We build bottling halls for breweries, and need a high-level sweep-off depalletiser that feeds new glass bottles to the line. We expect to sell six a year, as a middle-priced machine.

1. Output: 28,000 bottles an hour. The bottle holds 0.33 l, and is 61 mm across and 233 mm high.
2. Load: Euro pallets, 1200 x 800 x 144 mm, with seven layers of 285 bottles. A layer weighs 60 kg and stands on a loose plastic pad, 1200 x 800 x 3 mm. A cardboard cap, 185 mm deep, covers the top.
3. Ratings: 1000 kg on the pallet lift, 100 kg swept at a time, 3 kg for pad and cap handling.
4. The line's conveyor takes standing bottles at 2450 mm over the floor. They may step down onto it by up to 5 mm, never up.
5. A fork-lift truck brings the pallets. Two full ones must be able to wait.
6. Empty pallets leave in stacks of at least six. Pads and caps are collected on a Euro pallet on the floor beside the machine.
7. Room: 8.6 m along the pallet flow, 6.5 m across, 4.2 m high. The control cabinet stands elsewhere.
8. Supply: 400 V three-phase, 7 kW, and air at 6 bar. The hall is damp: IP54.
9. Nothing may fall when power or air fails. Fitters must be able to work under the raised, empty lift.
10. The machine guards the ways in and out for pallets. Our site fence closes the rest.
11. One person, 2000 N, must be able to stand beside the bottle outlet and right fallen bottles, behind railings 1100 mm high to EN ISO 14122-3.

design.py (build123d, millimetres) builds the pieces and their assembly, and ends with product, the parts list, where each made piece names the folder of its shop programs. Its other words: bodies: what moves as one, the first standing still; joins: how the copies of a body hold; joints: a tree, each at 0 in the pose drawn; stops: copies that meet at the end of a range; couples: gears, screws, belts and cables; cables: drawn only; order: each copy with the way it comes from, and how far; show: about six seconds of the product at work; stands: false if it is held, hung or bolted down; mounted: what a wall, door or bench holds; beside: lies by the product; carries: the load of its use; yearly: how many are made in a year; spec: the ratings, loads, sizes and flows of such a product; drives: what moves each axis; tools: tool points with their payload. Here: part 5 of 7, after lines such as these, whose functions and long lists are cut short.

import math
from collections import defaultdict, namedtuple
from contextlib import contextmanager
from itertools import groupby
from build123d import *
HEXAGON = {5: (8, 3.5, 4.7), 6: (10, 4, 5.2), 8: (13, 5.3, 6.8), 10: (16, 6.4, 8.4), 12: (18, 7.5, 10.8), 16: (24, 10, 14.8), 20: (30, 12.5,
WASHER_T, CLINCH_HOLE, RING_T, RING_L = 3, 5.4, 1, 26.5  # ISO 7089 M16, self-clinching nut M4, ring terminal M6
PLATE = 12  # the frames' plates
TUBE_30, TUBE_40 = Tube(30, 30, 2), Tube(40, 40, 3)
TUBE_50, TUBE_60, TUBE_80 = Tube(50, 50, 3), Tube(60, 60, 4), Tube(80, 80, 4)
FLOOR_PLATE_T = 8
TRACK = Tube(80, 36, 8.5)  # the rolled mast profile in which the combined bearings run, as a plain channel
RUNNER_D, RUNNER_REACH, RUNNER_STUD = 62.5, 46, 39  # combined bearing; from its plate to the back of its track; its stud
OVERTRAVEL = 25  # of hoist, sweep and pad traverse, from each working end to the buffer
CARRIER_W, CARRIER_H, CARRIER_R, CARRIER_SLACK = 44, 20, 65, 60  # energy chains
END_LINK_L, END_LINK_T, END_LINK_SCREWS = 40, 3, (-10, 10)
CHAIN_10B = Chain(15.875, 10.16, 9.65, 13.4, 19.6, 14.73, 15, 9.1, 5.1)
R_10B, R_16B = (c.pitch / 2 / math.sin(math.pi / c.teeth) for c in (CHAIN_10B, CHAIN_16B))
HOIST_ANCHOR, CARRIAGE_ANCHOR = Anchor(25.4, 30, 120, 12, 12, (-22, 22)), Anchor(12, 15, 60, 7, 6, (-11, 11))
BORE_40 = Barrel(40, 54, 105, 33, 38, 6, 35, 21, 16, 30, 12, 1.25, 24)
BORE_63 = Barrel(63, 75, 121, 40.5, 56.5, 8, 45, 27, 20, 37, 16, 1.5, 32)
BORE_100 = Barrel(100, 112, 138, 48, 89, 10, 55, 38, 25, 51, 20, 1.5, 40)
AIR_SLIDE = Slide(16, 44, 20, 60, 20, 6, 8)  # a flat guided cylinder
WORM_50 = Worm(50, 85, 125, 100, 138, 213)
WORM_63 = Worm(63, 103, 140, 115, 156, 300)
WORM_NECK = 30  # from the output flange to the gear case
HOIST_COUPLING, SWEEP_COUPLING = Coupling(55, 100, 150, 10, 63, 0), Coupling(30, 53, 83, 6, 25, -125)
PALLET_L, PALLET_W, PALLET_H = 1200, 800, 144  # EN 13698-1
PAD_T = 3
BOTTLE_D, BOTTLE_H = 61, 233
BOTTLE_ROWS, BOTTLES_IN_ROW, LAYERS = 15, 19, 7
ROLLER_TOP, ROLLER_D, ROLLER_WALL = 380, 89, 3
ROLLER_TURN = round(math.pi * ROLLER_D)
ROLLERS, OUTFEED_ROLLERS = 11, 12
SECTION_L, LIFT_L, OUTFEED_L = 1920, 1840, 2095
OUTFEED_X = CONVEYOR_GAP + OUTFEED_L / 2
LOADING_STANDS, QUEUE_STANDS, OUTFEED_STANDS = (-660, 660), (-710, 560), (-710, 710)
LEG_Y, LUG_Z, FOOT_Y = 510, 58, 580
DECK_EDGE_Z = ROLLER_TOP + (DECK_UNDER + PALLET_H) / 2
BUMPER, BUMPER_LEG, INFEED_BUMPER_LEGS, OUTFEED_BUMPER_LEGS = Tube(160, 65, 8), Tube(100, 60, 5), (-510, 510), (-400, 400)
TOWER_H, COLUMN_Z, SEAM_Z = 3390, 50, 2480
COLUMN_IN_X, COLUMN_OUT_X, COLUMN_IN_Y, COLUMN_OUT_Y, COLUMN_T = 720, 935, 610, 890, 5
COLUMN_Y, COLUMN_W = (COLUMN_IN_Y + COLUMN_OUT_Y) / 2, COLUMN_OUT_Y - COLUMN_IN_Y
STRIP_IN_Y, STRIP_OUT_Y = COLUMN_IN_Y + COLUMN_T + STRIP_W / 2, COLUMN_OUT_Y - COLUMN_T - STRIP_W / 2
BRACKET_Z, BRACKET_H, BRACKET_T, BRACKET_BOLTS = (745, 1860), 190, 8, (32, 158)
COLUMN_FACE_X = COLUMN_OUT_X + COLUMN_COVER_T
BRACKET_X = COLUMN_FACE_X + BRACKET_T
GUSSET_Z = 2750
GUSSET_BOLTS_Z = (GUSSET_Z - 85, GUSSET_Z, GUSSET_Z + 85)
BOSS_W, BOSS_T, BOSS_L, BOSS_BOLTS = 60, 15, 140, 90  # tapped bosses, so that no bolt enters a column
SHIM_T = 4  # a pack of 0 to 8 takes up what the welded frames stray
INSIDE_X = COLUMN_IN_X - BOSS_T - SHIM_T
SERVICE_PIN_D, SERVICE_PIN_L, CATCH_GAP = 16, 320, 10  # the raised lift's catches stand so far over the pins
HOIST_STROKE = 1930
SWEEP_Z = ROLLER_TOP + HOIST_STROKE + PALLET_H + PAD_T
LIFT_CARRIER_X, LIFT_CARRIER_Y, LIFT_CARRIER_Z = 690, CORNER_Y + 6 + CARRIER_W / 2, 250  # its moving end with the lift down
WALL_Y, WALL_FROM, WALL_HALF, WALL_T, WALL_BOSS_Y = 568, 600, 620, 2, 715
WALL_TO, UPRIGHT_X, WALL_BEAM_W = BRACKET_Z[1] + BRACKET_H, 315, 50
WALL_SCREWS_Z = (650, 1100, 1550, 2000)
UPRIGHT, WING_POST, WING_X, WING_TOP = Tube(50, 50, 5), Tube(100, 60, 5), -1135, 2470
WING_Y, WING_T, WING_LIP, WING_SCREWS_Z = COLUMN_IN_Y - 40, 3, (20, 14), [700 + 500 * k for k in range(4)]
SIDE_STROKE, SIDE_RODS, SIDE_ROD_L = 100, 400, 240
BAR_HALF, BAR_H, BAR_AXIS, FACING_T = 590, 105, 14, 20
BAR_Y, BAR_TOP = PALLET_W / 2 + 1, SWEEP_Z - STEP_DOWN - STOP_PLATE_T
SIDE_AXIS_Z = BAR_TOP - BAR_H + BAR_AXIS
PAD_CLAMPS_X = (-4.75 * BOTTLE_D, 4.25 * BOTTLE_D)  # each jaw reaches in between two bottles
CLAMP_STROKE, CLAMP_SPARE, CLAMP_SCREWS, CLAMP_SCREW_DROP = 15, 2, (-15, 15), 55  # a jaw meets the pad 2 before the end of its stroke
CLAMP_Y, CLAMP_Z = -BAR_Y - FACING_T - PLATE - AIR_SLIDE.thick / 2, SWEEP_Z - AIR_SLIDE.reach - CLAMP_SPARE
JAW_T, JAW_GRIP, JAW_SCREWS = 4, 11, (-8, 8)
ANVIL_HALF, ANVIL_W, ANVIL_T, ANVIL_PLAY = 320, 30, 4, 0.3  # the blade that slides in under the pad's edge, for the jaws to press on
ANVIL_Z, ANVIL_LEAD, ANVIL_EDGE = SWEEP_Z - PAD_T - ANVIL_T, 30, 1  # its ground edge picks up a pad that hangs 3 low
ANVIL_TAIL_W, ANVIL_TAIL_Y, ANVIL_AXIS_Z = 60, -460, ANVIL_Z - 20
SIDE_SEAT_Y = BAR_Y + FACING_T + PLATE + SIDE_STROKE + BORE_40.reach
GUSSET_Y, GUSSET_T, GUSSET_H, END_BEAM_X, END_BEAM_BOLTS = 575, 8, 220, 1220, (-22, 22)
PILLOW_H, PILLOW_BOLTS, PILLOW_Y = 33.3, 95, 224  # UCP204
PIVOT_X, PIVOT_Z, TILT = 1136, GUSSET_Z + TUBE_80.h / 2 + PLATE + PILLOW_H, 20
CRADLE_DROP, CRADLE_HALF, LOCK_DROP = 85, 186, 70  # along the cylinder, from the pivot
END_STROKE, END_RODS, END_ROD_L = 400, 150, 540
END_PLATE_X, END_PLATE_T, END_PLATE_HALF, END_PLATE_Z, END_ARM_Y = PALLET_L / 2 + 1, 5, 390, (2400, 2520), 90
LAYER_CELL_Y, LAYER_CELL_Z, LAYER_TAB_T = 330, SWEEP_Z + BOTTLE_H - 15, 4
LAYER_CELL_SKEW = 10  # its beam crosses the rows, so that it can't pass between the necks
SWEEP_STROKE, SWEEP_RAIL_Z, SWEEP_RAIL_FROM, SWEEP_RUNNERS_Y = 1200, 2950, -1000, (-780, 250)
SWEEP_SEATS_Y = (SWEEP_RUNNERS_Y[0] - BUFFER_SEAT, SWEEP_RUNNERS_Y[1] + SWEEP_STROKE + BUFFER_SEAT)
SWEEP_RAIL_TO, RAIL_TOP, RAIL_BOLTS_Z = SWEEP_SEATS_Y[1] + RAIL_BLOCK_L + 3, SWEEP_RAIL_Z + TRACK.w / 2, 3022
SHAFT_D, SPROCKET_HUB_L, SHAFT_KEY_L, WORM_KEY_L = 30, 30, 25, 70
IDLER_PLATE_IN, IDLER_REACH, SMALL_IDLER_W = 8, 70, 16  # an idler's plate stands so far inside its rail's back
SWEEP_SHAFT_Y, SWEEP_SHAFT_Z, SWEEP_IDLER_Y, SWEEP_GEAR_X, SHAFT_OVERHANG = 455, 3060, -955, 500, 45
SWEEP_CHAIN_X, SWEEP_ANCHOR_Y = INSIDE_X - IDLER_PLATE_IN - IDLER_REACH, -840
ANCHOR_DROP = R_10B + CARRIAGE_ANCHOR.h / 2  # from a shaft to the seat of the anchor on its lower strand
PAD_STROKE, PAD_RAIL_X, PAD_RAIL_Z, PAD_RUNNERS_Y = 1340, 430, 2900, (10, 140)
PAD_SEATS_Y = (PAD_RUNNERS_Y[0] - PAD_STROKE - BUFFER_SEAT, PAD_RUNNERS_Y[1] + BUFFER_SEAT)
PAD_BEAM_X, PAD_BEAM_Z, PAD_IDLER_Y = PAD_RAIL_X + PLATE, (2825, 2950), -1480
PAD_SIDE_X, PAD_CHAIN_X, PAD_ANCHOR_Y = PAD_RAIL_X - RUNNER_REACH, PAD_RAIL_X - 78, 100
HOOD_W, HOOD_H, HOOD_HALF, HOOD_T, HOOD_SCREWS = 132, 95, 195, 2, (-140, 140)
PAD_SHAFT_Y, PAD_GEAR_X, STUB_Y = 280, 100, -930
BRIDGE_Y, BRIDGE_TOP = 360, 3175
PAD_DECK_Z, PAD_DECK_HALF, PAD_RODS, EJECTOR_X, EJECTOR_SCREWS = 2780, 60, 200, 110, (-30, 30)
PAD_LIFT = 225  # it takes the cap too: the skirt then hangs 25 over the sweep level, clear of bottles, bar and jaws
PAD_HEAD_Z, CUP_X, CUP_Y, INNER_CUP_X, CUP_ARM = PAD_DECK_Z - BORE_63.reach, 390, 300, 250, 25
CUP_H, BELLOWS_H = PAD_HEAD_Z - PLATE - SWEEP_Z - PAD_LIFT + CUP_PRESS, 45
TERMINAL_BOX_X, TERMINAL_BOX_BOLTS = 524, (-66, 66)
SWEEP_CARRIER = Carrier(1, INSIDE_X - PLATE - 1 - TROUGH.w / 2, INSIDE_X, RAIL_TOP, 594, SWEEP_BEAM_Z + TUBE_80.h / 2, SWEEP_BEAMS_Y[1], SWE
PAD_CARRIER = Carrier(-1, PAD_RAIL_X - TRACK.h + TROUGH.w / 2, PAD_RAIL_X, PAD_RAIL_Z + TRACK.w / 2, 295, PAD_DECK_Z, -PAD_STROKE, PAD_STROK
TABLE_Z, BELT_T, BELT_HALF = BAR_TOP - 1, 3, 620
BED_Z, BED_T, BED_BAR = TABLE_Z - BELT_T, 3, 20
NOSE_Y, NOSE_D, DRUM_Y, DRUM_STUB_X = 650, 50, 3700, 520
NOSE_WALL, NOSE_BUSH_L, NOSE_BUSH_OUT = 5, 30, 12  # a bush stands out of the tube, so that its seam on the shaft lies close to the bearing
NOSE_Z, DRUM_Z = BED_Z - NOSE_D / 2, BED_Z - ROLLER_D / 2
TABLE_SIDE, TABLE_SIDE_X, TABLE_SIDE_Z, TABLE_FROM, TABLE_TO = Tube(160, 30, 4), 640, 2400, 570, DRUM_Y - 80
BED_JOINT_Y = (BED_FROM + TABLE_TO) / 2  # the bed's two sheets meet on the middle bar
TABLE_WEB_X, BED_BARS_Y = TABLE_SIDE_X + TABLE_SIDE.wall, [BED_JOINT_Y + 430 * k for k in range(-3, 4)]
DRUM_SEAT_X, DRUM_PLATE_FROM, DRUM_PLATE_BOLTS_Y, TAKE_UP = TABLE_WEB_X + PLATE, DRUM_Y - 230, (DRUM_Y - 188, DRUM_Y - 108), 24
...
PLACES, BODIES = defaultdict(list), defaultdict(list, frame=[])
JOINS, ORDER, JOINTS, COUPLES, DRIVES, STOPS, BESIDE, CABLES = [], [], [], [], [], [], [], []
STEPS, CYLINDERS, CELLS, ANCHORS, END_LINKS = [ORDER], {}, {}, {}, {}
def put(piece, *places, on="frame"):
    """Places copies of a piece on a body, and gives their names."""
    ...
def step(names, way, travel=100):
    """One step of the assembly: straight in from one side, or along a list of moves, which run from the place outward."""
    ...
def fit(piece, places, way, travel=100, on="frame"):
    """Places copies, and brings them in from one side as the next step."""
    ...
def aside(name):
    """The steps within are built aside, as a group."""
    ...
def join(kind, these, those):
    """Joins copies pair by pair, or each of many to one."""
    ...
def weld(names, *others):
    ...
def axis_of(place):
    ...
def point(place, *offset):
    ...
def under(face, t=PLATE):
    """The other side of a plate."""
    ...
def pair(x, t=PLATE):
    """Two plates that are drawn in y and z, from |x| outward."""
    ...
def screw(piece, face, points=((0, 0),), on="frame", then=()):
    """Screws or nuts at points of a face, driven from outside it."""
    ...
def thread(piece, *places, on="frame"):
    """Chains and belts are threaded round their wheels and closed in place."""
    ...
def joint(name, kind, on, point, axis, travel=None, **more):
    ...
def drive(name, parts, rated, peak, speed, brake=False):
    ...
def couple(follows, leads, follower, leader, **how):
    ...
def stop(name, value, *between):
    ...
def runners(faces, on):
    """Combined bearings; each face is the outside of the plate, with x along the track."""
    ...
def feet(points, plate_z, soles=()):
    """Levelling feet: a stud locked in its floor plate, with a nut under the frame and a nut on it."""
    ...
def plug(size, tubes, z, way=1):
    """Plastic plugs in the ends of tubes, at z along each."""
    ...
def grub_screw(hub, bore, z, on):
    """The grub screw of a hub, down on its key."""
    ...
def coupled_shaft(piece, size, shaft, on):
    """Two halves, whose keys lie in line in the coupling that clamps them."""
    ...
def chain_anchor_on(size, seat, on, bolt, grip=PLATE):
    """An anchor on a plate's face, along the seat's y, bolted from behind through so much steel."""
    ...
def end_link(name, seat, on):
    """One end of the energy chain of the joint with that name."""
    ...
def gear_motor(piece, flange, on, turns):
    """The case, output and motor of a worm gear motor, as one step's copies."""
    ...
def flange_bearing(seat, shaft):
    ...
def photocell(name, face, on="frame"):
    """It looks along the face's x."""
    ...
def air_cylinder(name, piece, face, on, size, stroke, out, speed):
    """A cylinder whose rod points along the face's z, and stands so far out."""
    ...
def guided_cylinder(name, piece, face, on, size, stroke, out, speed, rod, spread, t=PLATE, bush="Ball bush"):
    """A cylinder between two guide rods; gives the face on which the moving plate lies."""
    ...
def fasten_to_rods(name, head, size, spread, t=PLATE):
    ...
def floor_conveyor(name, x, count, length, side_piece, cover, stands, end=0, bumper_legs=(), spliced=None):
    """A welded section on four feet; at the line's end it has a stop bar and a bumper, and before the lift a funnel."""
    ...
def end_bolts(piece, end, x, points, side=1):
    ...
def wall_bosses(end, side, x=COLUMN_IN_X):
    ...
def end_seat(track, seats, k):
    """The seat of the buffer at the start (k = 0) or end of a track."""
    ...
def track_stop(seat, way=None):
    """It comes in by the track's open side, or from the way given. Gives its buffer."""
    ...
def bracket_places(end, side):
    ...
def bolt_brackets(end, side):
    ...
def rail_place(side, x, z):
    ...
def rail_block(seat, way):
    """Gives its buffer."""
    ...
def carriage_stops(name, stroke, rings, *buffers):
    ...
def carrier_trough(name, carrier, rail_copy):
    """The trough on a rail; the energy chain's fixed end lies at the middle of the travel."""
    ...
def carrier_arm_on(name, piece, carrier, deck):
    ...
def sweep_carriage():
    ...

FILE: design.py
def pad_carriage():
    on, home = "pad traverse", Pos(0, -PAD_STROKE)
    with aside("pad carriage") as carriage:
        sides = fit("Pad side", [home * p for p in pair(PAD_SIDE_X - PLATE)], Z, on=on)
        deck, seats = home * at(0, 0, PAD_DECK_Z, up=-Z, along=-X), [home * at(s * PAD_CHAIN_X, PAD_ANCHOR_Y, PAD_RAIL_Z - ANCHOR_DROP, along=X * s) for s in BOTH]
        plate = weld(fit("Pad deck", [deck], -Z, on=on), sides)
        weld(fit("Pad anchor shelf", [seat * Pos(0, 0, -PLATE) for seat in seats], Z, on=on), sides)
        end_link(*carrier_arm_on(on, "Pad carrier arm", PAD_CARRIER, plate))
        for s, seat in zip(BOTH, seats):
            ANCHORS[on, s] = chain_anchor_on(CARRIAGE_ANCHOR, seat, on, "Cap screw M6x25")
        guided_cylinder("pad lift", "Pad cylinder", deck, on, BORE_63, PAD_LIFT, 0, 300, "Lift rod", PAD_RODS)
        fit("Ejector", [home * at(EJECTOR_X, 0, PAD_DECK_Z, along=Y)], Z, on=on)
        screw("Cap screw M5x40", home * at(EJECTOR_X, 0, PAD_DECK_Z + 30), grid([0], EJECTOR_SCREWS), on)
        rings = runners([home * at(s * PAD_SIDE_X, y, PAD_RAIL_Z, up=X * s) for s in BOTH for y in PAD_RUNNERS_Y], on)
    joint(on, "slide", "frame", (0, -PAD_STROKE, PAD_RAIL_Z), Y, (-OVERTRAVEL, PAD_STROKE + OVERTRAVEL), after={"sweep": SWEEP_STROKE})  # the controller waits for the sweep
    return carriage, rings


def pad_head():
    """A welded H with six cups close under it; the cups on the arms face each other with their fittings."""
    on, home, low = "pad lift", Pos(0, -PAD_STROKE), PAD_HEAD_Z - PLATE
    head = home * at(0, 0, PAD_HEAD_Z, up=-Z)
    with aside("pad head") as group:
        plate = fit("Pad head plate", [head], Z, on=on)
        weld(fit("Cup arm", [home * at(s * CUP_X, 0, low) for s in BOTH], -Z, on=on), plate)
        for s in BOTH:
            for seat in (at(s * INNER_CUP_X, 0, low, along=X * s), *[at(s * CUP_X, u * CUP_Y, low, along=Y * -u) for u in BOTH]):
                step(put("Cup holder", home * seat, on=on) + put("Suction cup", home * seat * Pos(0, 0, -CUP_H), on=on), -Z)
    step(group, -Z)
    fasten_to_rods(on, head, BORE_63, PAD_RODS)


def chain_drive(name, piece, size, y, z, rail_x, chain_x, gear_x, way, idler_at, idler_pieces, coupling=None):
    """A cross shaft with its gear motor and two chains, so that the carriage can't skew. Gives the drive's two parts."""
    body, shaft, flange = name + " shaft", at(0, y, z, up=X, along=Z), at(gear_x, y, z, up=X * way, along=Z)
    (idler_x, idler_y), (spacer, bolt) = idler_at, idler_pieces
    with aside(body) as group:
        if coupling:
            coupled_shaft(piece, coupling, shaft, body)
        else:
            fit(f"{piece} shaft", [shaft], Z, on=body)
        fit(f"Key 8x7x{WORM_KEY_L}", [shaft * Pos(0, 0, worm_key_x(size, gear_x, way))], Z, on=body)
        parts = step(gear_motor(piece, flange, "frame", body), X, 500)
        fit(f"Key 8x7x{SHAFT_KEY_L}", [shaft * Pos(0, 0, x) for x in sprocket_key_xs(chain_x)], Z, on=body)
        wheels = {}
        for s in BOTH:
            hub = at(s * chain_x, y, z, up=X * -s, along=Z)
            wheels[s] = fit("Shaft sprocket", [hub], X * s, 170, body)[0]
            grub_screw(hub, SHAFT_D, grub_z(CHAIN_10B, SPROCKET_HUB_L), body)
    step(group, Z, 600)
    joint(body, "hinge", "frame", shaft.position, X)
    screw("Bolt M8x25", at(gear_x - way * PLATE, 0, 0, up=X * -way), [(-way * u, v) for u, v in torque_bolts(size, y, z, way)])
    for s in BOTH:
        flange_bearing(at(s * rail_x, y, z, up=X * s), body)
        idler_body, inward = f"{name} {'entry' if s < 0 else 'exit'} idler", X * -s
        back = at(s * (idler_x + PLATE), idler_y, z, up=X * s)
        screw("Washer M16", back)
        screw(bolt, back * Pos(0, 0, WASHER_T))
        fit(spacer, [at(s * idler_x, idler_y, z, up=inward)], inward, 120)
        hub = at(s * chain_x, idler_y, z, up=inward)
        wheel = put("Small idler", hub, on=idler_body)
        step(wheel + put("Small idler ring", hub), inward, 60)
        screw("Nyloc nut M16", hub * Pos(0, 0, SMALL_IDLER_W / 2))
        joint(idler_body, "hinge", "frame", hub.position, X)
        chain = thread(f"{piece} chain", flank(s * chain_x))[0]
        couple(idler_body, body, wheel[0], wheels[s], belt=chain)
    couple(body, name, wheels[1], ANCHORS[name, 1], belt=chain, ratio=math.degrees(1 / R_10B))
    return parts[:2]

def upper_frame():
    """Rails, beams and bridge are welded into one frame, which goes into the tower with both carriages in it."""
    sweep_at, pad_at = ([rail_place(s, x, z) for s in BOTH] for x, z in ((INSIDE_X, SWEEP_RAIL_Z), (PAD_RAIL_X, PAD_RAIL_Z)))
    stub_top = SWEEP_RAIL_Z - TRACK.w / 2
    with aside("upper frame") as frame:
        sweep_rails = fit("Sweep switch rail", sweep_at[:1], Z) + fit("Sweep rail", sweep_at[1:], Z)
        beams = fit("Pad beam", pair(PAD_RAIL_X), -Z)
        pad_rails = weld(fit("Pad rail", pad_at, -Z, 150), beams)
        weld(fit("Rail stub", [at(0, STUB_Y, stub_top - TUBE_50.h / 2, up=X * s) for s in BOTH], -Z), sweep_rails, beams)
        bridge = weld(fit("Bridge", [wall(BRIDGE_Y + PLATE)], Z, 150), sweep_rails, beams)
        weld(fit("Sweep bearing plate", pair(INSIDE_X - PLATE), Z), sweep_rails, bridge)
        weld(fit("Sweep torque arm", [flank(SWEEP_GEAR_X)], Y), bridge)
        weld(fit("Pad torque arm", [flank(PAD_GEAR_X - PLATE)], -Y), bridge)
        weld(fit("Sweep idler plate", pair(INSIDE_X - IDLER_PLATE_IN), Z), sweep_rails)
        weld(fit("Rail lug", [Pos(0, -COLUMN_Y, RAIL_BOLTS_Z) * p for p in pair(INSIDE_X - PLATE)], Z), sweep_rails)
        weld(fit("Rail bracket", pair(INSIDE_X - PLATE), Z), sweep_rails)
        for link in [carrier_trough("sweep", SWEEP_CARRIER, sweep_rails[1:]), carrier_trough("pad traverse", PAD_CARRIER, pad_rails[:1])]:
            end_link(*link)
        first = [rail_block(end_seat(place, SWEEP_SEATS_Y, 0), X * -s) for s, place in zip(BOTH, sweep_at)]
        carriage, rings = sweep_carriage()
        step(carriage, Y, 2900)
        last = [rail_block(end_seat(place, SWEEP_SEATS_Y, 1), Y) for place in sweep_at]
        carriage_stops("sweep", SWEEP_STROKE, rings, first[0], last[0])
        last = [track_stop(end_seat(place, PAD_SEATS_Y, 1)) for place in pad_at]
        carriage, rings = pad_carriage()
        step(carriage, -Y, 500)
        first = [track_stop(end_seat(place, PAD_SEATS_Y, 0), -Y) for place in pad_at]
        carriage_stops("pad traverse", PAD_STROKE, rings, first[0], last[0])
    step(frame, -Y, 2900)
    for end in BOTH:
        fit("Shim", [at(end * INSIDE_X, side * COLUMN_Y, RAIL_BOLTS_Z, up=X * end) for side in BOTH], Z, 70)
        screw("Bolt M12x30", at(end * (INSIDE_X - PLATE), 0, RAIL_BOLTS_Z, up=X * -end), boss_bolts(-COLUMN_Y) + boss_bolts(COLUMN_Y), then=[X * -end * 100, Y * 220, Z * 400])
    screw("Limit switch", sweep_at[0] * flank(TRACK.w / 2), [(HOME_SWITCH_OUT, SWEEP_SWITCHES_Y[0])], then=[X * 100, Y * 200, Z * 400])
    screw("Limit switch", sweep_at[0] * wall(0), grid([0], SWEEP_SWITCHES_Y[1:]))
    screw("Limit switch", at(PAD_RAIL_X - HOME_SWITCH_OUT, 0, PAD_RAIL_Z + TRACK.w / 2), grid([0], PAD_SWITCHES_Y))
    box = at(-TERMINAL_BOX_X, STUB_Y, stub_top, along=-Y)
    fit("Terminal box", [box], -Y, 700)
    screw("Cap screw M5x12", box * Pos(0, 0, 5), grid([0], TERMINAL_BOX_BOLTS))
    parts = chain_drive("sweep", "Sweep", WORM_63, SWEEP_SHAFT_Y, SWEEP_SHAFT_Z, INSIDE_X, SWEEP_CHAIN_X, SWEEP_GEAR_X, -1,
                        (INSIDE_X - IDLER_PLATE_IN, SWEEP_IDLER_Y), ("Idler sleeve", "Bolt M16x120"), SWEEP_COUPLING)
    drive("sweep", parts, 2600, 4700, 224, brake=True)
    parts = chain_drive("pad traverse", "Pad", WORM_50, PAD_SHAFT_Y, PAD_RAIL_Z, PAD_BEAM_X, PAD_CHAIN_X, PAD_GEAR_X, 1,
                        (PAD_RAIL_X, PAD_IDLER_Y), ("Pad idler sleeve", "Bolt M16x130"))
    drive("pad traverse", parts, 810, 1400, 366, brake=True)
    for s in BOTH:
        fit("Beam hood", [at(s * PAD_BEAM_X, PAD_SWITCHES_Y[0], PAD_BEAM_Z[1], up=Y * s, along=X * -s)], [Z * 60, -Y * 500])
        screw("Bolt M5x8", at(s * (PAD_BEAM_X - PLATE / 2), PAD_SWITCHES_Y[0], PAD_BEAM_Z[1] + HOOD_T), grid([0], HOOD_SCREWS))


# ---- Guide walls and centring ----

PAD_CLAMPS = [f"pad clamp {k + 1}" for k in range(len(PAD_CLAMPS_X))]


def air_slide_screws(face, on):
    screw("Cap screw M5x25", face * wall(6 - AIR_SLIDE.thick / 2), grid(CLAMP_SCREWS, [-CLAMP_SCREW_DROP]), on)


def pad_clamp(name, x, on):
    """An air slide behind the near centring bar, with its jaw down on the pad."""
    face = at(x, CLAMP_Y, CLAMP_Z)
    step(air_cylinder(name, "Pad clamp", face, on, AIR_SLIDE, CLAMP_STROKE, CLAMP_SPARE, 100), -Y)
    air_slide_screws(face, on)
    fit("Pad clamp jaw", [at(x, CLAMP_Y, SWEEP_Z)], Z, on=name)
    screw("Countersunk screw M4x10", at(x, CLAMP_Y, SWEEP_Z + JAW_T), grid(JAW_SCREWS, [0]), name)


def pad_anvil(bar, on):
    """The lower jaw of both pad clamps, on a third air slide. It stays back for the last pad, which lies on the pallet's deck."""
    name, face = "pad anvil", at(0, ANVIL_TAIL_Y - AIR_SLIDE.reach, ANVIL_AXIS_Z, up=Y)
    weld(fit("Anvil shelf", [at(0, 0, ANVIL_AXIS_Z - AIR_SLIDE.thick / 2 - PLATE)], -Y, on=on), bar)
    with aside(name) as group:
        step(air_cylinder(name, "Pad clamp", face, on, AIR_SLIDE, CLAMP_STROKE, 0, 100), Z)
        JOINTS[-1]["after"] = {"hoist": -BOTTLE_H - PAD_T}  # it goes in when bottles, and not the pallet, stand under the sweep level
        fit("Pad anvil", [at(0, 0, ANVIL_Z)], Y, on=name)
        screw("Cap screw M4x10", face * Pos(0, 0, AIR_SLIDE.reach + ANVIL_T), grid(JAW_SCREWS, [0]), name)
    step(group, Z)
    air_slide_screws(face, on)


def guide_frame(side):
    """A guide wall on its frame, with the side centring on top."""
    name, inward = "near centring" if side < 0 else "far centring", Y * -side
    face, beam_zs = at(0, side * SIDE_SEAT_Y, SIDE_AXIS_Z, up=inward, along=X * side), [z + BRACKET_H / 2 for z in BRACKET_Z]
    with aside(name + " frame") as frame:
        posts = fit("Upright", [at(e * UPRIGHT_X, side * (WALL_Y + UPRIGHT.h / 2), WALL_FROM, along=X * side) for e in BOTH], Z)
        beams = fit("Wall beam", [at(0, side * SERVICE_Y, z, up=X * side, along=Z) for z in beam_zs], -inward)
        for post in posts:
            weld([post], beams)
        for end in BOTH:
            x = end * (INSIDE_X - (PLATE if end == side else 0))
            weld(fit("Wall beam end", [at(x, side * WALL_BOSS_Y, z, up=X * side, along=Z) for z in beam_zs], X * end), beams)
        side_beam = weld(fit("Side beam", [face * SIDE_BEAM_FACE.inverse()], Z), posts)
        if side > 0:
            weld(fit("Plate rest", [wall(SIDE_SEAT_Y + TRACK.h - TRACK.wall - 6)], Z), side_beam)
            plate = at(0, SERVICE_Y, 0, up=Y, along=-X)
            link = at(LIFT_CARRIER_X - 2 * CARRIER_R, LIFT_CARRIER_Y, LIFT_CARRIER_Z + HOIST_STROKE / 2, up=-X, along=-Z)
            service = weld(fit("Service plate", [plate], Y), beams)
            weld(fit("Upper rear guard", [plate], Y), beams[1:])
            weld(fit("Wall carrier bracket", [under(link, 0)], -Y), service)
            end_link("hoist", link, "frame")
            for piece, (place, _, _) in SERVICE_UNITS.items():
                fit(piece, [plate * Pos(*place, SERVICE_T)], Y)
                screw("Bolt M6x12", plate * at(0, 0, 0, up=-Z), [(x, -z) for x, z in service_bolts(piece, *place)])
            earth = plate * Pos(0, EARTH_Z, SERVICE_T) * Rot(0, 0, -90)
            screw("Bolt M6x16", under(earth, SERVICE_T))
            for piece, z in (("Nut M6", 0), ("Ring terminal", HEXAGON[6][2]), ("Nut M6", HEXAGON[6][2] + RING_T)):
                screw(piece, earth * Pos(0, 0, z))
        sheet = at(0, side * WALL_Y, 0, up=inward, along=X * side)
        fit("Guide wall", [sheet], inward)
        screw("Bolt M5x8", sheet * Pos(0, 0, WALL_T), grid((-UPRIGHT_X, UPRIGHT_X), WALL_SCREWS_Z))
        head = guided_cylinder(name, "Side cylinder", face, "frame", BORE_40, SIDE_STROKE, SIDE_STROKE, 100, "Side rod", SIDE_RODS, TRACK.wall)
        if side > 0:
            with aside("far bar") as bar:
                weld(fit("Centring bar", [head], Z, on=name), fit("Stop plate", [at(0, 0, BAR_TOP)], Z, on=name))
            step(bar, inward, 300)
        else:
            with aside("near bar") as bar:
                pad_anvil(fit("Near centring bar", [head], Z, on=name), name)
                for clamp, x in zip(PAD_CLAMPS, PAD_CLAMPS_X):
                    pad_clamp(clamp, x, name)
            step(bar, inward)
        fasten_to_rods(name, head, BORE_40, SIDE_RODS)
        fit("Near centring facing" if side < 0 else "Centring facing", [head * Pos(0, 0, PLATE)], inward, on=name)
        screw("Countersunk screw M6x30", head * Pos(0, 0, PLATE + FACING_T), facing_screws(), name)
    step(frame, -inward, 600)
    for end in BOTH:
        fit("Shim", wall_bosses(end, side, INSIDE_X + SHIM_T), -inward, 80)
        for boss in wall_bosses(end, side, INSIDE_X - PLATE):
            screw("Bolt M12x30", boss, boss_bolts())
    if side > 0:
        fit("Lower rear guard", [at(0, SERVICE_Y, 0, up=X)], Y, 300)
        screw("Flange bolt M12x30", at(0, SERVICE_Y, 0, up=Y, along=-X), rear_guard_bolts())


def end_centring(end):
    """A guided cylinder in a tilted cradle. The exit's unit is the entry's, turned half round."""
    name, turn = "entry centring" if end < 0 else "exit centring", Rot(0, 0, 0 if end < 0 else 180)
    across = Y * -end
    for side in BOTH:
        fit("Gusset", [at(end * COLUMN_FACE_X, side * GUSSET_Y, GUSSET_Z, up=Z * end * side, along=X * end)], X * end)
        end_bolts("Bolt M12x25", end, COLUMN_FACE_X + GUSSET_T, grid([STRIP_IN_Y], GUSSET_BOLTS_Z), side)
    seat_z, inner = GUSSET_Z + TUBE_80.h / 2, GUSSET_Y - PLATE
    pivot = turn * at(-PIVOT_X, 0, PIVOT_Z, up=(-Z).rotate(Axis.Y, -TILT), along=Y)
    face, blocks = pivot * Pos(0, 0, CRADLE_DROP), [turn * at(-PIVOT_X, s * PILLOW_Y, seat_z + PLATE) for s in BOTH]
    with aside(name) as group:
        beam = fit("End beam", [turn * at(-END_BEAM_X, -inner, GUSSET_Z, up=Y)], Z)
        for s in BOTH:
            weld(fit("End beam cap", [turn * at(-END_BEAM_X, s * inner, GUSSET_Z, up=Y * s)], across * s), beam)
        seats = weld(fit("Pillow seat", [turn * at(-PIVOT_X, s * PILLOW_Y, seat_z) for s in BOTH], Z), beam)
        weld(fit("Tilt lock", [turn * wall(y) for y in (-CRADLE_HALF - PLATE, CRADLE_HALF + 2 * PLATE)], -Z), beam, seats)
        if end > 0:
            tab = at(END_BEAM_X, LAYER_CELL_Y, LAYER_CELL_Z, up=-Y) * Rot(0, LAYER_CELL_SKEW, 0)
            weld(fit("Photocell tab", [tab], -Z), beam)
            photocell("layer", tab * Pos(0, 0, LAYER_TAB_T) * Rot(0, 0, 180))
        with aside(name + " cradle") as cradle:
            plate = fit("Cradle plate", [face], Z)
            for s, place in zip(BOTH, pair(CRADLE_HALF)):
                ear = weld(fit("Cradle ear", [pivot * place], across * s), plate)
                weld(fit("Trunnion", [pivot * at(s * CRADLE_HALF, 0, 0, up=X * s)], across * s), ear)
            for s, place in zip(BOTH, blocks):
                fit("Pillow block", [place], across * s)
        step(cradle, Z, 200)
        for s, place in zip(BOTH, blocks):
            screw("Flange bolt M10x25", place * Pos(0, 0, 14), [(u * PILLOW_BOLTS / 2, 0) for u in BOTH])
            screw("Flange bolt M10x25", pivot * at(s * (CRADLE_HALF + 2 * PLATE), 0, LOCK_DROP, up=X * s))
        head = guided_cylinder(name, "End cylinder", face, "frame", BORE_63, END_STROKE, END_STROKE, 300, "End rod", END_RODS, bush="Plain bush")
        with aside(name + " plate") as moving:
            yoke = fit("End yoke", [head], Z, on=name)
            arms = weld(fit("End arm", [turn * wall(y) for y in (-END_ARM_Y, END_ARM_Y + 8)], Z, on=name), yoke)
            weld(fit("End centring plate", [turn * flank(-END_PLATE_X - END_PLATE_T)], X * -end, on=name), arms)
        step(moving, axis_of(pivot))
        fasten_to_rods(name, head, BORE_63, END_RODS)
    step(group, X * end, 800)
    for side in BOTH:
        screw("Bolt M12x20", at(end * END_BEAM_X, side * (GUSSET_Y + GUSSET_T), GUSSET_Z, up=Y * side), grid([0], END_BEAM_BOLTS))


# ---- Outfeed table, platform and magazine ----


def table_flank(s, bar_z):
    """One side of the table with its guide rail on posts, its jack screw and the nose roller's bearing."""
    piece, out, foot_z = "Table side" if s < 0 else "Table drive side", X * s, TABLE_SIDE_Z - TABLE_SIDE.w / 2
    with aside(piece.lower()) as side:
        channel = fit(piece, [at(s * TABLE_SIDE_X, 0, TABLE_SIDE_Z, up=Y, along=Z * s)], Z)
        post_x = TABLE_GUIDE_X + (TABLE_GUIDE.w + TUBE_40.w) / 2
        posts = weld(fit("Table guide post", [at(s * post_x, y, foot_z + TABLE_SIDE.w) for y in TABLE_GUIDE_POSTS_Y], Z), channel)
        guide = weld(fit("Table guide", [at(s * TABLE_GUIDE_X, TABLE_GUIDE_Y[0], TABLE_GUIDE_Z, up=Y)], -out), posts)
        lug = at(s * JACK_X, JACK_LUG_Y, DRUM_Z, up=Y, along=out)
        weld(fit("Jack lug", [lug], out), channel)
        plug(TUBE_40, posts, TABLE_GUIDE_POST_H)
        if s > 0:
            photocell("table clear", at(TABLE_BOLT_X, TABLE_CELL_Y, foot_z + TABLE_SIDE.w, along=-X))
        for y, way in zip(TABLE_GUIDE_Y, BOTH):
            plug(TABLE_GUIDE, guide, y - TABLE_GUIDE_Y[0], way)
        screw(f"Grub screw M8x{JACK_L}", at(s * JACK_X, DRUM_PLATE_FROM - JACK_L, DRUM_Z, up=-Y))
        fit("Nut M8", [lug * Pos(0, 0, PLATE)], Y, JACK_L)
    step(side, out, 200)
    screw("Bolt M8x20", at(s * TABLE_WEB_X, 0, bar_z, up=out), [(s * y, 0) for y in BED_BARS_Y])
    screw("Bolt M8x16", at(s * TABLE_BOLT_X, 0, foot_z + TABLE_SIDE.wall), grid([0], TABLE_LEGS_Y))
    fit("Nut M8", [at(s * TABLE_BOLT_X, y, foot_z - TUBE_60.wall, up=-Z) for y in TABLE_LEGS_Y], [-Z * 12, out * 40])
    seat = at(s * TABLE_WEB_X, NOSE_Y, NOSE_Z, up=out)
    flange_bearing(seat, "table nose")
    fit("Nut M12", [under(seat, TABLE_SIDE.wall) * Pos(*p) for p in oval_bolts()], -out, 14)


def outfeed_table():
    """The bottling line's own conveyor takes the bottles from the table's far end."""
    beam_z, half = TABLE_LEG_TOP + TUBE_60.h / 2, TABLE_SIDE_X - TUBE_60.w / 2
    with aside("outfeed table") as table:
        legs = []
        for way, y in zip((1, -1), TABLE_LEGS_Y):
            beam = fit("Table beam", [at(0, y, beam_z, up=X)], Z)
            legs.append(weld(fit("Table leg", [at(s * TABLE_SIDE_X, y, LUG_Z + PLATE) for s in BOTH], -Z), beam))
            weld(fit("Foot lug", [at(s * TABLE_SIDE_X, y + way * (FOOT_Y - LEG_Y), LUG_Z, along=X * way) for s in BOTH], -Z), legs[-1])
            weld(fit("Table cross tie", [at(-half, y, TABLE_TIE_Z[0], up=X)], Y * -way), legs[-1])
        for s, first, last in zip(BOTH, *legs):
            weld(fit("Table long tie", [at(s * TABLE_SIDE_X, TABLE_LEGS_Y[0] + TUBE_60.w / 2, z, up=Y) for z in TABLE_TIE_Z], X * s), [first], [last])
        feet([(s * TABLE_SIDE_X, y + way * (FOOT_Y - LEG_Y)) for s in BOTH for way, y in zip((1, -1), TABLE_LEGS_Y)], LUG_Z)
        bar_z, drum, nose = BED_Z - BED_T - BED_BAR / 2, at(0, DRUM_Y, DRUM_Z, up=X, along=-Z), at(0, NOSE_Y, NOSE_Z, up=X)
        with aside("table bed") as bed:
            bars = fit("Bed bar", [at(0, y, bar_z, up=X) for y in BED_BARS_Y], -Z)
            for s in BOTH:
                sheet = fit("Table bed", [at(0, BED_JOINT_Y, BED_Z - BED_T, along=X * s)], Z)
                weld(sheet, [bar for bar, y in zip(bars, BED_BARS_Y) if s * (y - BED_JOINT_Y) >= 0])
        with aside("table drum") as drum_group:
            tube = fit("Drum tube", [drum], Z, on="table belt")
            for s, piece in zip(BOTH, ("Drum stub", "Drum drive stub")):
                with aside(piece.lower()) as journal:
                    stub = fit(piece, [drum * at(0, 0, 0, up=Z * s)], Z, on="table belt")
                    discs = [weld(fit("Drum disc", [drum * at(0, 0, s * x, up=Z * -s)], X * s * way, 170, "table belt"), stub)
                             for x, way in ((DRUM_STUB_X + 20, -1), (BELT_HALF, 1))]
                step(journal, X * s, 120)
                weld(discs[1], tube)
        step(bed + drum_group, Z)
        with aside("table nose") as nose_group:
            nose_tube = fit("Nose tube", [nose], Z, on="table nose")
            nose_shaft = fit("Nose shaft", [nose], X, 2 * TABLE_WEB_X + 60, "table nose")
            for s in BOTH:
                weld(fit("Nose bush", [nose * at(0, 0, s * (BELT_HALF + NOSE_BUSH_OUT), up=Z * -s)], X * s, 120, "table nose"), nose_tube, nose_shaft)
        step(nose_group, Z)
        for s in BOTH:
            table_flank(s, bar_z)
        plates, flange = pair(TABLE_WEB_X), at(DRUM_SEAT_X, DRUM_Y, DRUM_Z, up=X, along=-Z)
        fit("Drum plate", plates[:1], -X)
        flange_bearing(at(-DRUM_SEAT_X, DRUM_Y, DRUM_Z, up=-X), "table belt")
        fit(f"Key 8x7x{WORM_KEY_L}", [flange * Pos(0, 0, worm_key_x(WORM_50, 0, 1))], -Z, 12, "table belt")
        with aside("table drive") as table_drive:
            parts = step(gear_motor("Table", flange, "frame", "table belt"), X)
            fit("Drum plate", plates[1:], -X)
            screw("Bolt M8x25", under(flange), worm_bolts(WORM_50))
        step(table_drive, X, 160)
        for s in BOTH:
            faces = [at(s * DRUM_SEAT_X, y, DRUM_Z, up=X * s) for y in DRUM_PLATE_BOLTS_Y]
            fit("Flange bolt M12x30", faces, X * s, 32)
            fit("Nut M12", [under(face, PLATE + TABLE_SIDE.wall) for face in faces], X * -s, 16)
        belt = thread("Table belt", flank(0))[0]
    step(table, Y, 600)
    joint("table belt", "hinge", "frame", drum.position, -X)
    joint("table nose", "hinge", "frame", nose.position, -X)
    couple("table nose", "table belt", nose_tube[0], tube[0], belt=belt)
    drive("table belt", parts[:2], 55, 95, 274)  # 227 mm/s: the belt keeps pace with the sweep


def standing(piece, points):
    """Posts, each on its floor plate."""
    return weld(fit(piece, [at(x, y, FLOOR_PLATE_T) for x, y in points], Z), fit("Floor plate", [at(x, y, 0) for x, y in points], -Z))


def platform_gate(post, stop_plate, end_post):
    """It opens onto the deck, and its hinges shut it."""
    on, half, hinge_y = "gate", TUBE_30.w / 2, GATE_GAP[0] + HINGE_REACH
    with aside(on) as gate:
        stiles = fit("Gate stile", [at(GATE_X, y, KNEE_RAIL_Z + half) for y in (GATE_Y[0] + half, GATE_Y[1] - half)], Z, on=on)
        rails = [weld(fit("Gate rail", [at(GATE_X, GATE_Y[0], z, up=Y)], X, on=on), stiles)[0] for z in (KNEE_RAIL_Z, RAILING_Z - half)]
        hinges = []
        for z in GATE_HINGES_Z:
            hinges += put("Gate hinge", at(GATE_X, hinge_y, z))
            step(hinges[-1:] + weld(put("Gate hinge leaf", at(GATE_X, hinge_y, z), on=on), stiles[:1]), -Y)
    step(gate, Z, 700)
    weld(hinges, post)
    joint(on, "hinge", "frame", (GATE_X, hinge_y, GATE_HINGES_Z[0]), -Z, (0, 90), holds_by="hand")
    stop(on, 0, stiles[1], stop_plate[0])
    stop(on, 90, rails[0], end_post)


def stop_station(face):
    step(put("Stop station", face) + put("Stop station button", face), axis_of(face))
    screw("Cap screw M4x8", face * Pos(0, 0, 4), grid([0], STOP_STATION_BOLTS))


def platform():
    (outer, inner), beam_z, half = DECK_X, DECK_Z - DECK_T - TUBE_50.h / 2, TUBE_30.w / 2
    ends, rail_zs = (GATE_POSTS_Y[0], RAIL_POSTS_Y[1]), (RAILING_Z - half, KNEE_RAIL_Z)
    with aside("platform") as group:
        gates = standing("Gate post", grid([outer - TUBE_80.w / 2], GATE_POSTS_Y))
        posts = standing("Railing post", grid([outer - TUBE_50.w / 2], RAIL_POSTS_Y))
        legs = standing("Deck leg", grid([inner - TUBE_50.w / 2], ends))
        beams = [weld(fit("Deck beam", [at(x, DECK_Y[0], beam_z, up=Y)], Z), others)[0]
                 for x, others in ((outer + TUBE_50.w / 2, gates + posts), (inner - TUBE_50.w / 2, legs))]
        weld(fit("Deck joist", [at(outer + TUBE_50.w, y, beam_z, up=X) for y in (*GATE_POSTS_Y, *RAIL_POSTS_Y)], Z), beams[:1], beams[1:])
        deck = weld(fit("Deck", [at(0, 0, DECK_Z - DECK_T)], Z), beams)
        for z in rail_zs:
            weld(fit("Long rail", [at(outer + half, GATE_POSTS_Y[1] - TUBE_80.w / 2, z, up=Y)], X), gates[1:] + posts)
        for y, way, corner in ((ends[0], 1, gates[:1]), (DECK_Y[1] - half, -1, posts[1:])):
            end_posts = weld(fit("End post", [at(x, y + way * (half + TUBE_40.h / 2), DECK_Z) for x in (END_POST_X, inner - TUBE_40.w / 2)], Z), deck)
            for z in rail_zs:
                weld(fit("End rail", [at(outer, y, z, up=X)], Y * -way), end_posts, corner)
        stiles = standing("Ladder stile", grid([LADDER_X], GATE_POSTS_Y))
        for stile, gate, y, way in zip(stiles, gates, GATE_POSTS_Y, BOTH):
            weld(fit("Ladder stay", [at(LADDER_X + half, y, z, up=X) for z in (rail_zs[0], beam_z)], Y * way), [stile], [gate])
        rungs = weld(fit("Rung", [at(LADDER_X, GATE_POSTS_Y[0] + half, (k + 1) * DECK_Z / RUNGS - half, up=Y) for k in range(RUNGS)], -X), stiles[:1], stiles[1:])
        weld(fit("Step plate", [at(0, 0, DECK_Z - DECK_T)], Z), rungs[-1:], deck)
        weld(fit("End toe board", [at(outer, y, DECK_Z, along=-Y) for y in (TOE_ENDS_Y[0], TOE_ENDS_Y[1] + TOE_T)], Z, 120), deck)
        weld(fit("Outer toe board", [at(outer, GATE_GAP[1], DECK_Z)], Z, 120), deck)
        weld(fit("Inner toe board", [at(inner - TOE_T, TOE_ENDS_Y[0] + TUBE_40.h, DECK_Z)], X), deck)
        switch = at(GATE_X - half - PLATE, GATE_GAP[1] - 25, GATE_SWITCH_Z, up=-X)
        platform_gate(gates[:1], weld(fit("Gate stop", [switch * Pos(0, 0, -PLATE)], -Y), gates[1:]), "End post-1")
        screw("Safety switch", switch)
        stop_station(at(outer, GATE_POSTS_Y[1], GATE_SWITCH_Z, up=X))
        for size, tubes in ((TUBE_80, gates), (TUBE_50, posts), (TUBE_30, stiles)):
            plug(size, tubes, RAILING_Z - FLOOR_PLATE_T)
        plug(TUBE_40, [f"End post-{k + 1}" for k in range(4)], RAILING_Z - DECK_Z)
    step(group, -X, 300)


def finger_hinges(side):
    return [at(OUTFEED_X + e * FINGER_X, side * FINGER_RAIL_Y, FINGER_RAIL_TOP + FINGER_PIVOT, up=X * side) for e in BOTH]


def magazine():
    """The fork goes under the outfeed conveyor, and the finger rails stand at each side of it."""
    here, on = Pos(OUTFEED_X, 0), "magazine"
    with aside("magazine") as group:
        base = fit("Magazine base", [here * at(0, MAGAZINE_Y, BUMPER.h, up=X, along=-Y)], Z)
        weld(fit("Floor bar", [here * at(s * FINGER_POST_X, 0, 0) for s in BOTH], -Y), base)
        weld(fit("Base rib", [here * Pos(0, MAGAZINE_Y) * p for p in pair(BLADE_X + RUNNER_REACH - PLATE)], -Z), base)
        weld(fit("Anchor lug", [here * at(s * (BLADE_X + RUNNER_REACH - TRACK.h / 2), MAGAZINE_Y + BUMPER.w / 2, 0) for s in BOTH], Y), base)
        weld(fit("Magazine track", [here * at(s * (BLADE_X + RUNNER_REACH), MAGAZINE_Y, BUMPER.h, along=Y * s) for s in BOTH], Z), base)
        step(air_cylinder(on, "Magazine cylinder", here * at(0, MAGAZINE_Y, FORK_BEAM_Z - BORE_100.reach), "frame", BORE_100, MAGAZINE_STROKE, 0, 100), Z)
        screw("Bolt M10x20", here * at(0, MAGAZINE_Y, BUMPER.h - BUMPER.wall, up=-Z), square(BORE_100.screws))
        with aside("fork") as fork:
            weld(fit("Fork beam", [here * at(0, MAGAZINE_Y, FORK_BEAM_Z)], Z, on=on), fit("Fork blade", [here * p for p in pair(BLADE_X - PLATE)], -Z, 600, on))
            runners([here * at(s * BLADE_X, MAGAZINE_Y, z, up=X * s, along=Z) for s in BOTH for z in FORK_RUNNERS_Z], on)
        step(fork, Z, 700)
        screw("Rod nut M20", here * at(0, MAGAZINE_Y, FORK_BEAM_Z + FORK_BEAM_T), on=on)
    step(group, Z)
    step(floor_conveyor("outfeed rollers", OUTFEED_X, OUTFEED_ROLLERS, OUTFEED_L, "Outfeed side", "Outfeed chain cover", OUTFEED_STANDS, 1, OUTFEED_BUMPER_LEGS), Z, 700)
    rail_z = FINGER_RAIL_TOP - TUBE_50.h / 2
    for side, label in zip(BOTH, ("near", "far")):
        spots = [here * at(e * FINGER_POST_X, side * FINGER_POST_Y, PLATE) for e in BOTH]
        with aside(label + " finger rail") as finger_rail:
            posts = weld(fit("Finger post" if side < 0 else "Finger sensor post", [p * Pos(0, 0, FLOOR_PLATE_T) for p in spots], Z), fit("Finger foot", spots, -Z))
            arms = weld(fit("Finger arm", [here * at(e * FINGER_POST_X, side * (FINGER_RAIL_Y + TUBE_50.w / 2), rail_z, up=Y * side) for e in BOTH], Z), posts)
            beam = weld(fit("Finger rail", [here * at(-FINGER_POST_X - TUBE_50.w / 2, side * FINGER_RAIL_Y, rail_z, up=X)], Z), arms)
            weld(fit("Finger lug", [h * Pos(0, 0, -PLATE) for h in finger_hinges(side)], Z), beam)
            if side > 0:
                for e, cell in zip(BOTH, ("pallet tail", "pallet nose")):
                    photocell(cell, here * at(e * FINGER_POST_X - TUBE_50.w / 2, FINGER_POST_Y, STACK_CELL_Z, up=-X))
        step(finger_rail, -Y if side < 0 else Z, 800)
        for e, spot in zip(BOTH, spots):
            screw("Bolt M8x16", spot * Pos(0, 0, FLOOR_PLATE_T), grid([0], FINGER_FOOT_BOLTS), then=[X * -e * 100, Y * -300] if side < 0 else [X * -e * 45, Z * 700])

# ---- Guards and controls ----


def mesh_guard():
    y, (low, high), half = GUARD_TUBE.h / 2 - COLUMN_OUT_Y, GUARD_Z, GUARD_TUBE.w / 2
    tabs = [at(e * TAB_X, -COLUMN_OUT_Y, z, up=-Y, along=X * e) for z in TABS_Z for e in BOTH]
    with aside("mesh guard") as guard:
        stiles = fit("Guard stile", [at(x, y, low + GUARD_TUBE.w) for x in (half - GUARD_HALF, GUARD_HALF - half, GUARD_DIVIDER_X)], Z)
        rails = [weld(fit("Guard rail", [at(-GUARD_HALF, y, z, up=X, along=Z)], -Y), stiles)[0] for z in (low + half, high - half)]
        weld(fit("Guard tab", tabs, -Y), stiles[:2])
        weld(fit("Mesh", [at(0, y + GUARD_TUBE.h / 2, 0, up=Y, along=-X)], Y), rails)
    step(guard, -Y)
    fit("Bolt M5x8", [tab * Pos(0, 0, TAB_T) for tab in tabs], -Y, 10)


def exit_guard(side):
    """A side of the short tunnel at the exit, with its half of the light curtain. The service pins hang on the near one."""
    root = Vector(BRACKET_X, side * WING_Y, sum(EXIT_GUARD_Z) / 2)
    curtain, holder = at(*(root + X * EXIT_CURTAIN_X), along=X * -side), at(PIN_HOLDER_AT[0], -WING_Y - EXIT_GUARD_T, PIN_HOLDER_AT[1], along=-X)
    with aside("near exit guard" if side < 0 else "far exit guard") as group:
        brackets = fit("Column bracket", bracket_places(1, side), X)
        sheet = weld(fit("Exit guard", [at(*root, up=Z * side)], X), brackets)
        if side < 0:
            shelf = weld(fit("Pin holder", [holder], -Y), sheet)
        fit("Exit curtain", [curtain], Y * -side)
        screw("Flange bolt M5x12", curtain * wall(-EXIT_GUARD_T), grid([0], EXIT_CURTAIN_BOLTS))
    step(group, Y * side, 450)
    bolt_brackets(1, side)
    if side < 0:
        join("rests", fit("Service pin", [holder * Pos(*p, PIN_HOLDER_T) for p in PIN_HOLDER_HOLES], Z, SERVICE_PIN_L), shelf)


def pad_frame():
    half, flanges = TUBE_50.w / 2, [at(e * PAD_BOSS_X, -COLUMN_OUT_Y - BOSS_T, PAD_FRAME_Z[1], up=-Y) for e in BOTH]
    with aside("pad frame") as frame:
        posts = standing("Pad frame post", grid(PAD_FRAME_X, [PAD_POST_Y]))
        for piece, z in zip(("Pad frame low arm", "Pad frame top arm"), PAD_FRAME_Z):
            arms = weld(fit(piece, [at(x, PAD_OUTER_Y + half, z, up=Y) for x in PAD_FRAME_X], -Y), posts)
            weld(fit("Pad frame tab", [at(x, PAD_OUTER_Y, z + half) for x in PAD_FRAME_X], Z), arms)
        weld(fit("Pad frame flange", flanges, Y), arms)
        with aside("pad frame front") as front:
            bars = fit("Pad frame bar", [at(x, PAD_OUTER_Y, PAD_FRAME_Z[0] + half) for x in HANGING_BARS_X], Z)
            rails = [weld(fit("Pad frame rail", [at(PAD_FRAME_X[0] - half, PAD_OUTER_Y, z, up=X)], -Y), bars)[0] for z in PAD_FRAME_Z]
            for z, way in ((0, -1), (PAD_FRAME_RAIL_L, 1)):
                plug(TUBE_50, rails, z, way)
        step(front, -Y)
        for z in PAD_FRAME_Z:
            screw("Bolt M10x70", at(0, PAD_OUTER_Y, z + half + PAD_TAB_T), grid(PAD_FRAME_X, [0]))
            screw("Nut M10", at(0, PAD_OUTER_Y, z - half, up=-Z), grid(PAD_FRAME_X, [0]))
    step(frame, -Y, 1200)
    for flange in flanges:
        screw("Bolt M12x25", flange * Pos(0, 0, PLATE), boss_bolts())


def console():
    up, inside = axis_of(LID), LID * at(0, 0, -CONSOLE_T, up=-Z)
    foot = Pos(POST_HEAD.position.X, POST_HEAD.position.Y) * Rot(0, 0, CONSOLE_TURN)
    with aside("console stand") as stand:
        post = weld(fit("Console post", [foot * Pos(0, 0, FLOOR_PLATE_T)], Z), fit("Post foot", [foot], -Z))
        weld(fit("Console head", [POST_HEAD], Z), post)
    step(stand, Z)
    floor = LID * Pos(0, 0, -CONSOLE_H)
    with aside("console box") as box:
        tray = fit("Console box", [floor * flank(0)], up)
        for s in BOTH:
            join("press", screw("Clinch nut", LID * at(0, s * (BOX_HALF_L - CONSOLE_T), LID_SCREW_Z, up=Y * -s), grid(LID_SCREWS_X, [0])), tray)
        weld(fit("Console side", [floor * p for p in pair(BOX_HALF_W - CONSOLE_T, CONSOLE_T)], up, 250), tray)
        screw("Cable gland", floor * at(*GLAND_AT, 0, up=-Z))
        screw("Gland nut", floor * Pos(*GLAND_AT, CONSOLE_T))
    step(box, up)
    screw("Bolt M8x10", floor * Pos(*CONSOLE_POST, CONSOLE_T), square(CONSOLE_BOLTS))
    with aside("console lid") as lid:
        sheet = fit("Console lid", [LID], up)
        join("glue", screw("Lid seal", inside, [(s * (CONSOLE_W - SEAL_W) / 2, 0) for s in BOTH]), sheet)
        panel, screen = (put(piece, LID * Pos(*PANEL_AT)) for piece in ("Touch panel", "Touch screen"))
        step(join("glue", screen, panel) + panel, up)
        screw("Cap screw M4x8", inside, [(x, -y) for x, y in panel_screws()])
        for piece, points in (("Stop button", BUTTONS[:1]), ("Selector", BUTTONS[1:4]), ("Push button", BUTTONS[4:]), ("White lamp", LAMPS[:1]),
                              ("Red lamp", LAMPS[1:]), ("Lid lock", [LOCK_AT])):
            screw(piece, LID, points)
        screw("Contact block", inside, [(x, -y) for x, y in BUTTONS + LAMPS])
        screw("Lock nut", inside, [(LOCK_AT[0], -LOCK_AT[1])])
    step(lid, up)
    for s in BOTH:
        screw("Cap screw M4x8", LID * at(0, s * CONSOLE_L / 2, LID_SCREW_Z, up=Y * s), grid(LID_SCREWS_X, [0]))


def post_face(x, y, z):
    """The side of a sensor post;"""
    return at(x + TUBE_50.w / 2, y, z, up=X, along=Y if y < 0 else -Y)


def signals():
    base = at(BEACON_X, BEACON_Y, TOWER_H)
    tiers = [put(piece, base * Pos(0, 0, BEACON_STEM + (k + 1) * BEACON_TIER))[0] for k, piece in enumerate(("Red tier", "Amber tier", "White tier", "Beacon sounder"))]
    step(put("Beacon stem", base) + tiers, Z)
    screw("Cap screw M5x12", base * Pos(0, 0, 5), grid(BEACON_BOLTS, [0]))
    stop_station(at(STOP_STATION[0], -COLUMN_OUT_Y, STOP_STATION[1], up=-Y))
    x, y = CURTAIN
    for side in BOTH:
        stand = at(x, -side * (y - 20 - CURTAIN_BAR / 2), 0, along=X * -side)
        with aside("curtain sender" if side < 0 else "curtain receiver") as group:
            foot = fit("Post foot", [at((x + SENSOR_POST[0]) / 2, y, 0)], Z) if side < 0 else fit("Floor plate", [stand], Z)
            upright = weld(fit("Curtain stand", [stand], Z), foot)
            if side < 0:
                weld(fit("Sensor post", [at(*SENSOR_POST, 0)], Z), foot)
                photocell("load", post_face(*SENSOR_POST, PHOTOCELL_Z))
                photocell("pallet", post_face(*SENSOR_POST, DECK_EDGE_Z))
            else:
                bar = stand * Pos(0, CURTAIN_BAR / 2, DECK_EDGE_Z - 8 - MUTING_T)
                weld(fit("Muting bar", [bar], -Y), upright)
                for k, dx in enumerate(MUTING_X):
                    photocell(f"muting {k + 1}", bar * at(dx, MUTING_Y, MUTING_T, along=Y))
            fit("Light curtain", [stand * Pos(0, CURTAIN_BAR / 2)], Z, 1500)
            screw("Cap screw M5x50", stand * wall(-CURTAIN_BAR / 2), grid([0], CURTAIN_BOLTS_Z))
        step(group, Y * side)
    with aside("magazine sensor") as group:
        weld(fit("Sensor post", [at(*MAGAZINE_SENSOR, 0)], Z), fit("Floor plate", [at(*MAGAZINE_SENSOR, 0)], -Z))
        photocell("full stack", post_face(*MAGAZINE_SENSOR, PHOTOCELL_Z))
    step(group, Y)
    plug(TUBE_50, ["Sensor post-1", "Sensor post-2"], SENSOR_POST_H)


# ---- Pallets, pads and bottles ----


def pile(pieces, x, y, z, way, travel, on="frame"):
    """Lays (piece, height) one on another."""
    laid = []
    for piece, height in pieces:
        laid += fit(piece, [at(x, y, z)], way, travel, on)
        z += height
    join("rests", laid[1:], laid[:-1])
    return laid


def full_pallets():
    # They ride the whole line on the rollers
    layers = [item for k in range(LAYERS) for item in (("Green pad" if k % 3 == 2 else "Blue pad", PAD_T), ("Packed layer", BOTTLE_H))]
    for name, (x, y) in zip(("second pallet", "first pallet"), FULL_PALLETS):
        pile([("Pallet", PALLET_H), *layers, ("Cap", 0)], x, y, ROLLER_TOP, Z, 300, name)
        joint(name, "slide", "frame", (x, y, ROLLER_TOP), X, (0, ROLLER_TURN), loose=True)


def empty_pallets():
    # The fingers are fitted under the stack; in use the fork lifts each pallet up between them
    pile([("Pallet", PALLET_H)] * STACK_PALLETS, OUTFEED_X, 0, STACK_Z, Z, 200, "empty pallets")
    swung = {}
    for side, label, rail_copy in zip(BOTH, ("near", "far"), ("Finger rail-1", "Finger rail-2")):
        for k, hinge in enumerate(finger_hinges(side)):
            name = f"{label} finger {k + 1}"
            finger = fit("Finger", [hinge * Pos(0, 0, (SHOULDER_L - FINGER_HUB_T) / 2)], Y * side, on=name)
            screw("Shoulder screw", hinge)
            joint(name, "hinge", "frame", hinge.position, X * -side, (0, FINGER_SWING), holds_by="load")
            for value in (0, FINGER_SWING):
                stop(name, value, finger[0], rail_copy)
            swung[name] = FINGER_SWING
    joint("empty pallets", "slide", "frame", (OUTFEED_X, 0, STACK_Z), Z, (0, MAGAZINE_STROKE), loose=True, after=swung)


def loose_goods():
    bundles = [("Green pads" if k % 3 == 1 else "Blue pads", PAD_BUNDLE_H) for k in range(PAD_BUNDLES)]
    BESIDE.extend(pile([("Pallet", PALLET_H), *bundles, ("Dark pad", PAD_T)], *PAD_PALLET, 0, -Y, 900))
    lean = Pos(SPARE_PAD_X, -COLUMN_OUT_Y - PALLET_W * math.sin(math.radians(SPARE_PAD_LEAN))) * Rot(90 - SPARE_PAD_LEAN, 0, 0)
    fit("Spare pad", [lean * Pos(0, PALLET_W / 2)], Z, on="spare pad")
    joint("spare pad", "slide", "frame", lean.position, Z, (0, 50), loose=True)
    fit("Table bottles", [at(0, TABLE_BOTTLES_Y, TABLE_Z)], Z, 300, "table bottles")
    joint("table bottles", "slide", "frame", (0, TABLE_BOTTLES_Y, TABLE_Z), Y, (0, ROLLER_TURN / 4), loose=True)


def last_layer():
    z = ROLLER_TOP + HOIST_STROKE
    pile([("Pallet", PALLET_H), ("Blue pad", PAD_T)], 0, 0, z, -X, 1700, "hoist")
    fit("Layer", [at(0, 0, SWEEP_Z)], -X, 1700, "layer")
    joint("layer", "slide", "hoist", (0, 0, SWEEP_Z), Y, (0, SWEEP_STROKE), loose=True)


# ---- Cables and hoses ----


def cable(d, finish, *route, bend=5):
    """Lays a cable round corners, with bends of so many diameters. The name of a body says what the corners after it are fast to."""
    corners, body = [], "frame"
    for item in route:
        if isinstance(item, str):
            body = item
        else:
            corners.append((body, Vector(*item)))
    legs = [b - a for (_, a), (_, b) in zip(corners, corners[1:])]
    through = [(*corners[0], legs[0])]
    for (body, corner), before, after in zip(corners[1:], legs, legs[1:]):
        back = min(bend * d, 0.48 * before.length, 0.48 * after.length)
        through += [(body, corner - before.normalized() * back, before), (body, corner + after.normalized() * back, after)]
    through.append((*corners[-1], legs[-1]))
    CABLES.append({"d": d, "finish": finish, "through": [[body, [round(v, 1) for v in p], [round(v, 3) for v in way.normalized()]] for body, p, way in through]})


def box_exit(end, k, row):
    """The k-th gland in a row on the junction box's side."""
    (_, z), _, _ = SERVICE_UNITS["Junction box"]
    return Vector(end * 150, SERVICE_Y + 17 + k * CABLE_PITCH, z - 70 + 45 * row)


def to_floor(end, k, row=0):
    """From the junction box down the service plate to the floor."""
    start, x = box_exit(end, k, row), end * (RISER_X + row * CABLE_PITCH)
    return [start, (x, start.Y, start.Z), (x, start.Y, FLOOR_LANE_Z)]


def to_top(end, k, z, row=3):
    """From the junction box up the back of a far column to z, and round its edge."""
    start, x, level, lane = box_exit(end, k, row), end * (RISER_X + 70), 2100 + k * CABLE_PITCH, end * (COLUMN_OUT_X - 60 - k * 18)
    return [start, (x, start.Y, start.Z), (x, start.Y, level), (x, BACK_LANE_Y, level), (lane, BACK_LANE_Y, level), (lane, BACK_LANE_Y, z), (end * END_LANE_X, BACK_LANE_Y, z)]


def terminals(piece, k, size):
    """The terminal box of a worm gear motor: the origin is its middle, 45 from its sides, and y points out of its lid."""
    axis = at(1.2 * size.offset + 20, size.offset, WORM_NECK + size.width / 2, up=X, along=Z)
    return PLACES[piece][k] * axis * Pos(0, size.motor_d / 2 + 18, 0.14 * size.motor_l + 45)


def in_carrier(name, lane=2):
    """The way through an energy chain in one of five lanes, from behind its fixed end to behind its moving end."""
    fixed, moving = (END_LINKS[name, on] * Pos(0, 8.5 * (lane - 2), CARRIER_H / 2) for on in ("frame", name))
    start, onward = fixed.position, Plane(fixed).x_dir
    across = (moving.position - start - onward * (moving.position - start).dot(onward)) / 2
    centre, step_angle = start + across + onward * CARRIER_SLACK, math.pi / 4
    bend = [centre + (onward * CARRIER_R * math.sin((k + 0.5) * step_angle) - across * math.cos((k + 0.5) * step_angle)) / math.cos(step_angle / 2) for k in range(4)]
    ends = point(fixed, -END_LINK_L), point(moving, -END_LINK_L)
    return [ends[0], *bend, name, ends[1]] if name == "hoist" else [ends[0], name, *bend, ends[1]]


def energy_chains():
    for name in ("hoist", "sweep", "pad traverse"):
        start, *between, end = in_carrier(name)
        onward = Plane(END_LINKS[name, name]).x_dir * 1.5 * END_LINK_L
        cable(CARRIER_H, "black plastic", start + onward, *between, end + onward)


def to_lift(start, lane):
    """Through the slot in the service plate, down the lift's energy chain, and in over the lift's far corner."""
    way, (edge, over) = in_carrier("hoist", lane), (u + LIFT_LANE_STEP * (lane - 2) for u in LIFT_LANES_AT)
    (x, y, _), end = way[0], way[-1]
    return [(edge, start[1], start[2]), (edge, start[1], over), (edge, y, over), (x, y, over), *way, (end.X - 40, end.Y, end.Z + 10), (WALL_HALF + 12, end.Y, end.Z - 30),
            (WALL_HALF + 12, end.Y, HOIST_STROKE + 150 + 10 * lane)]
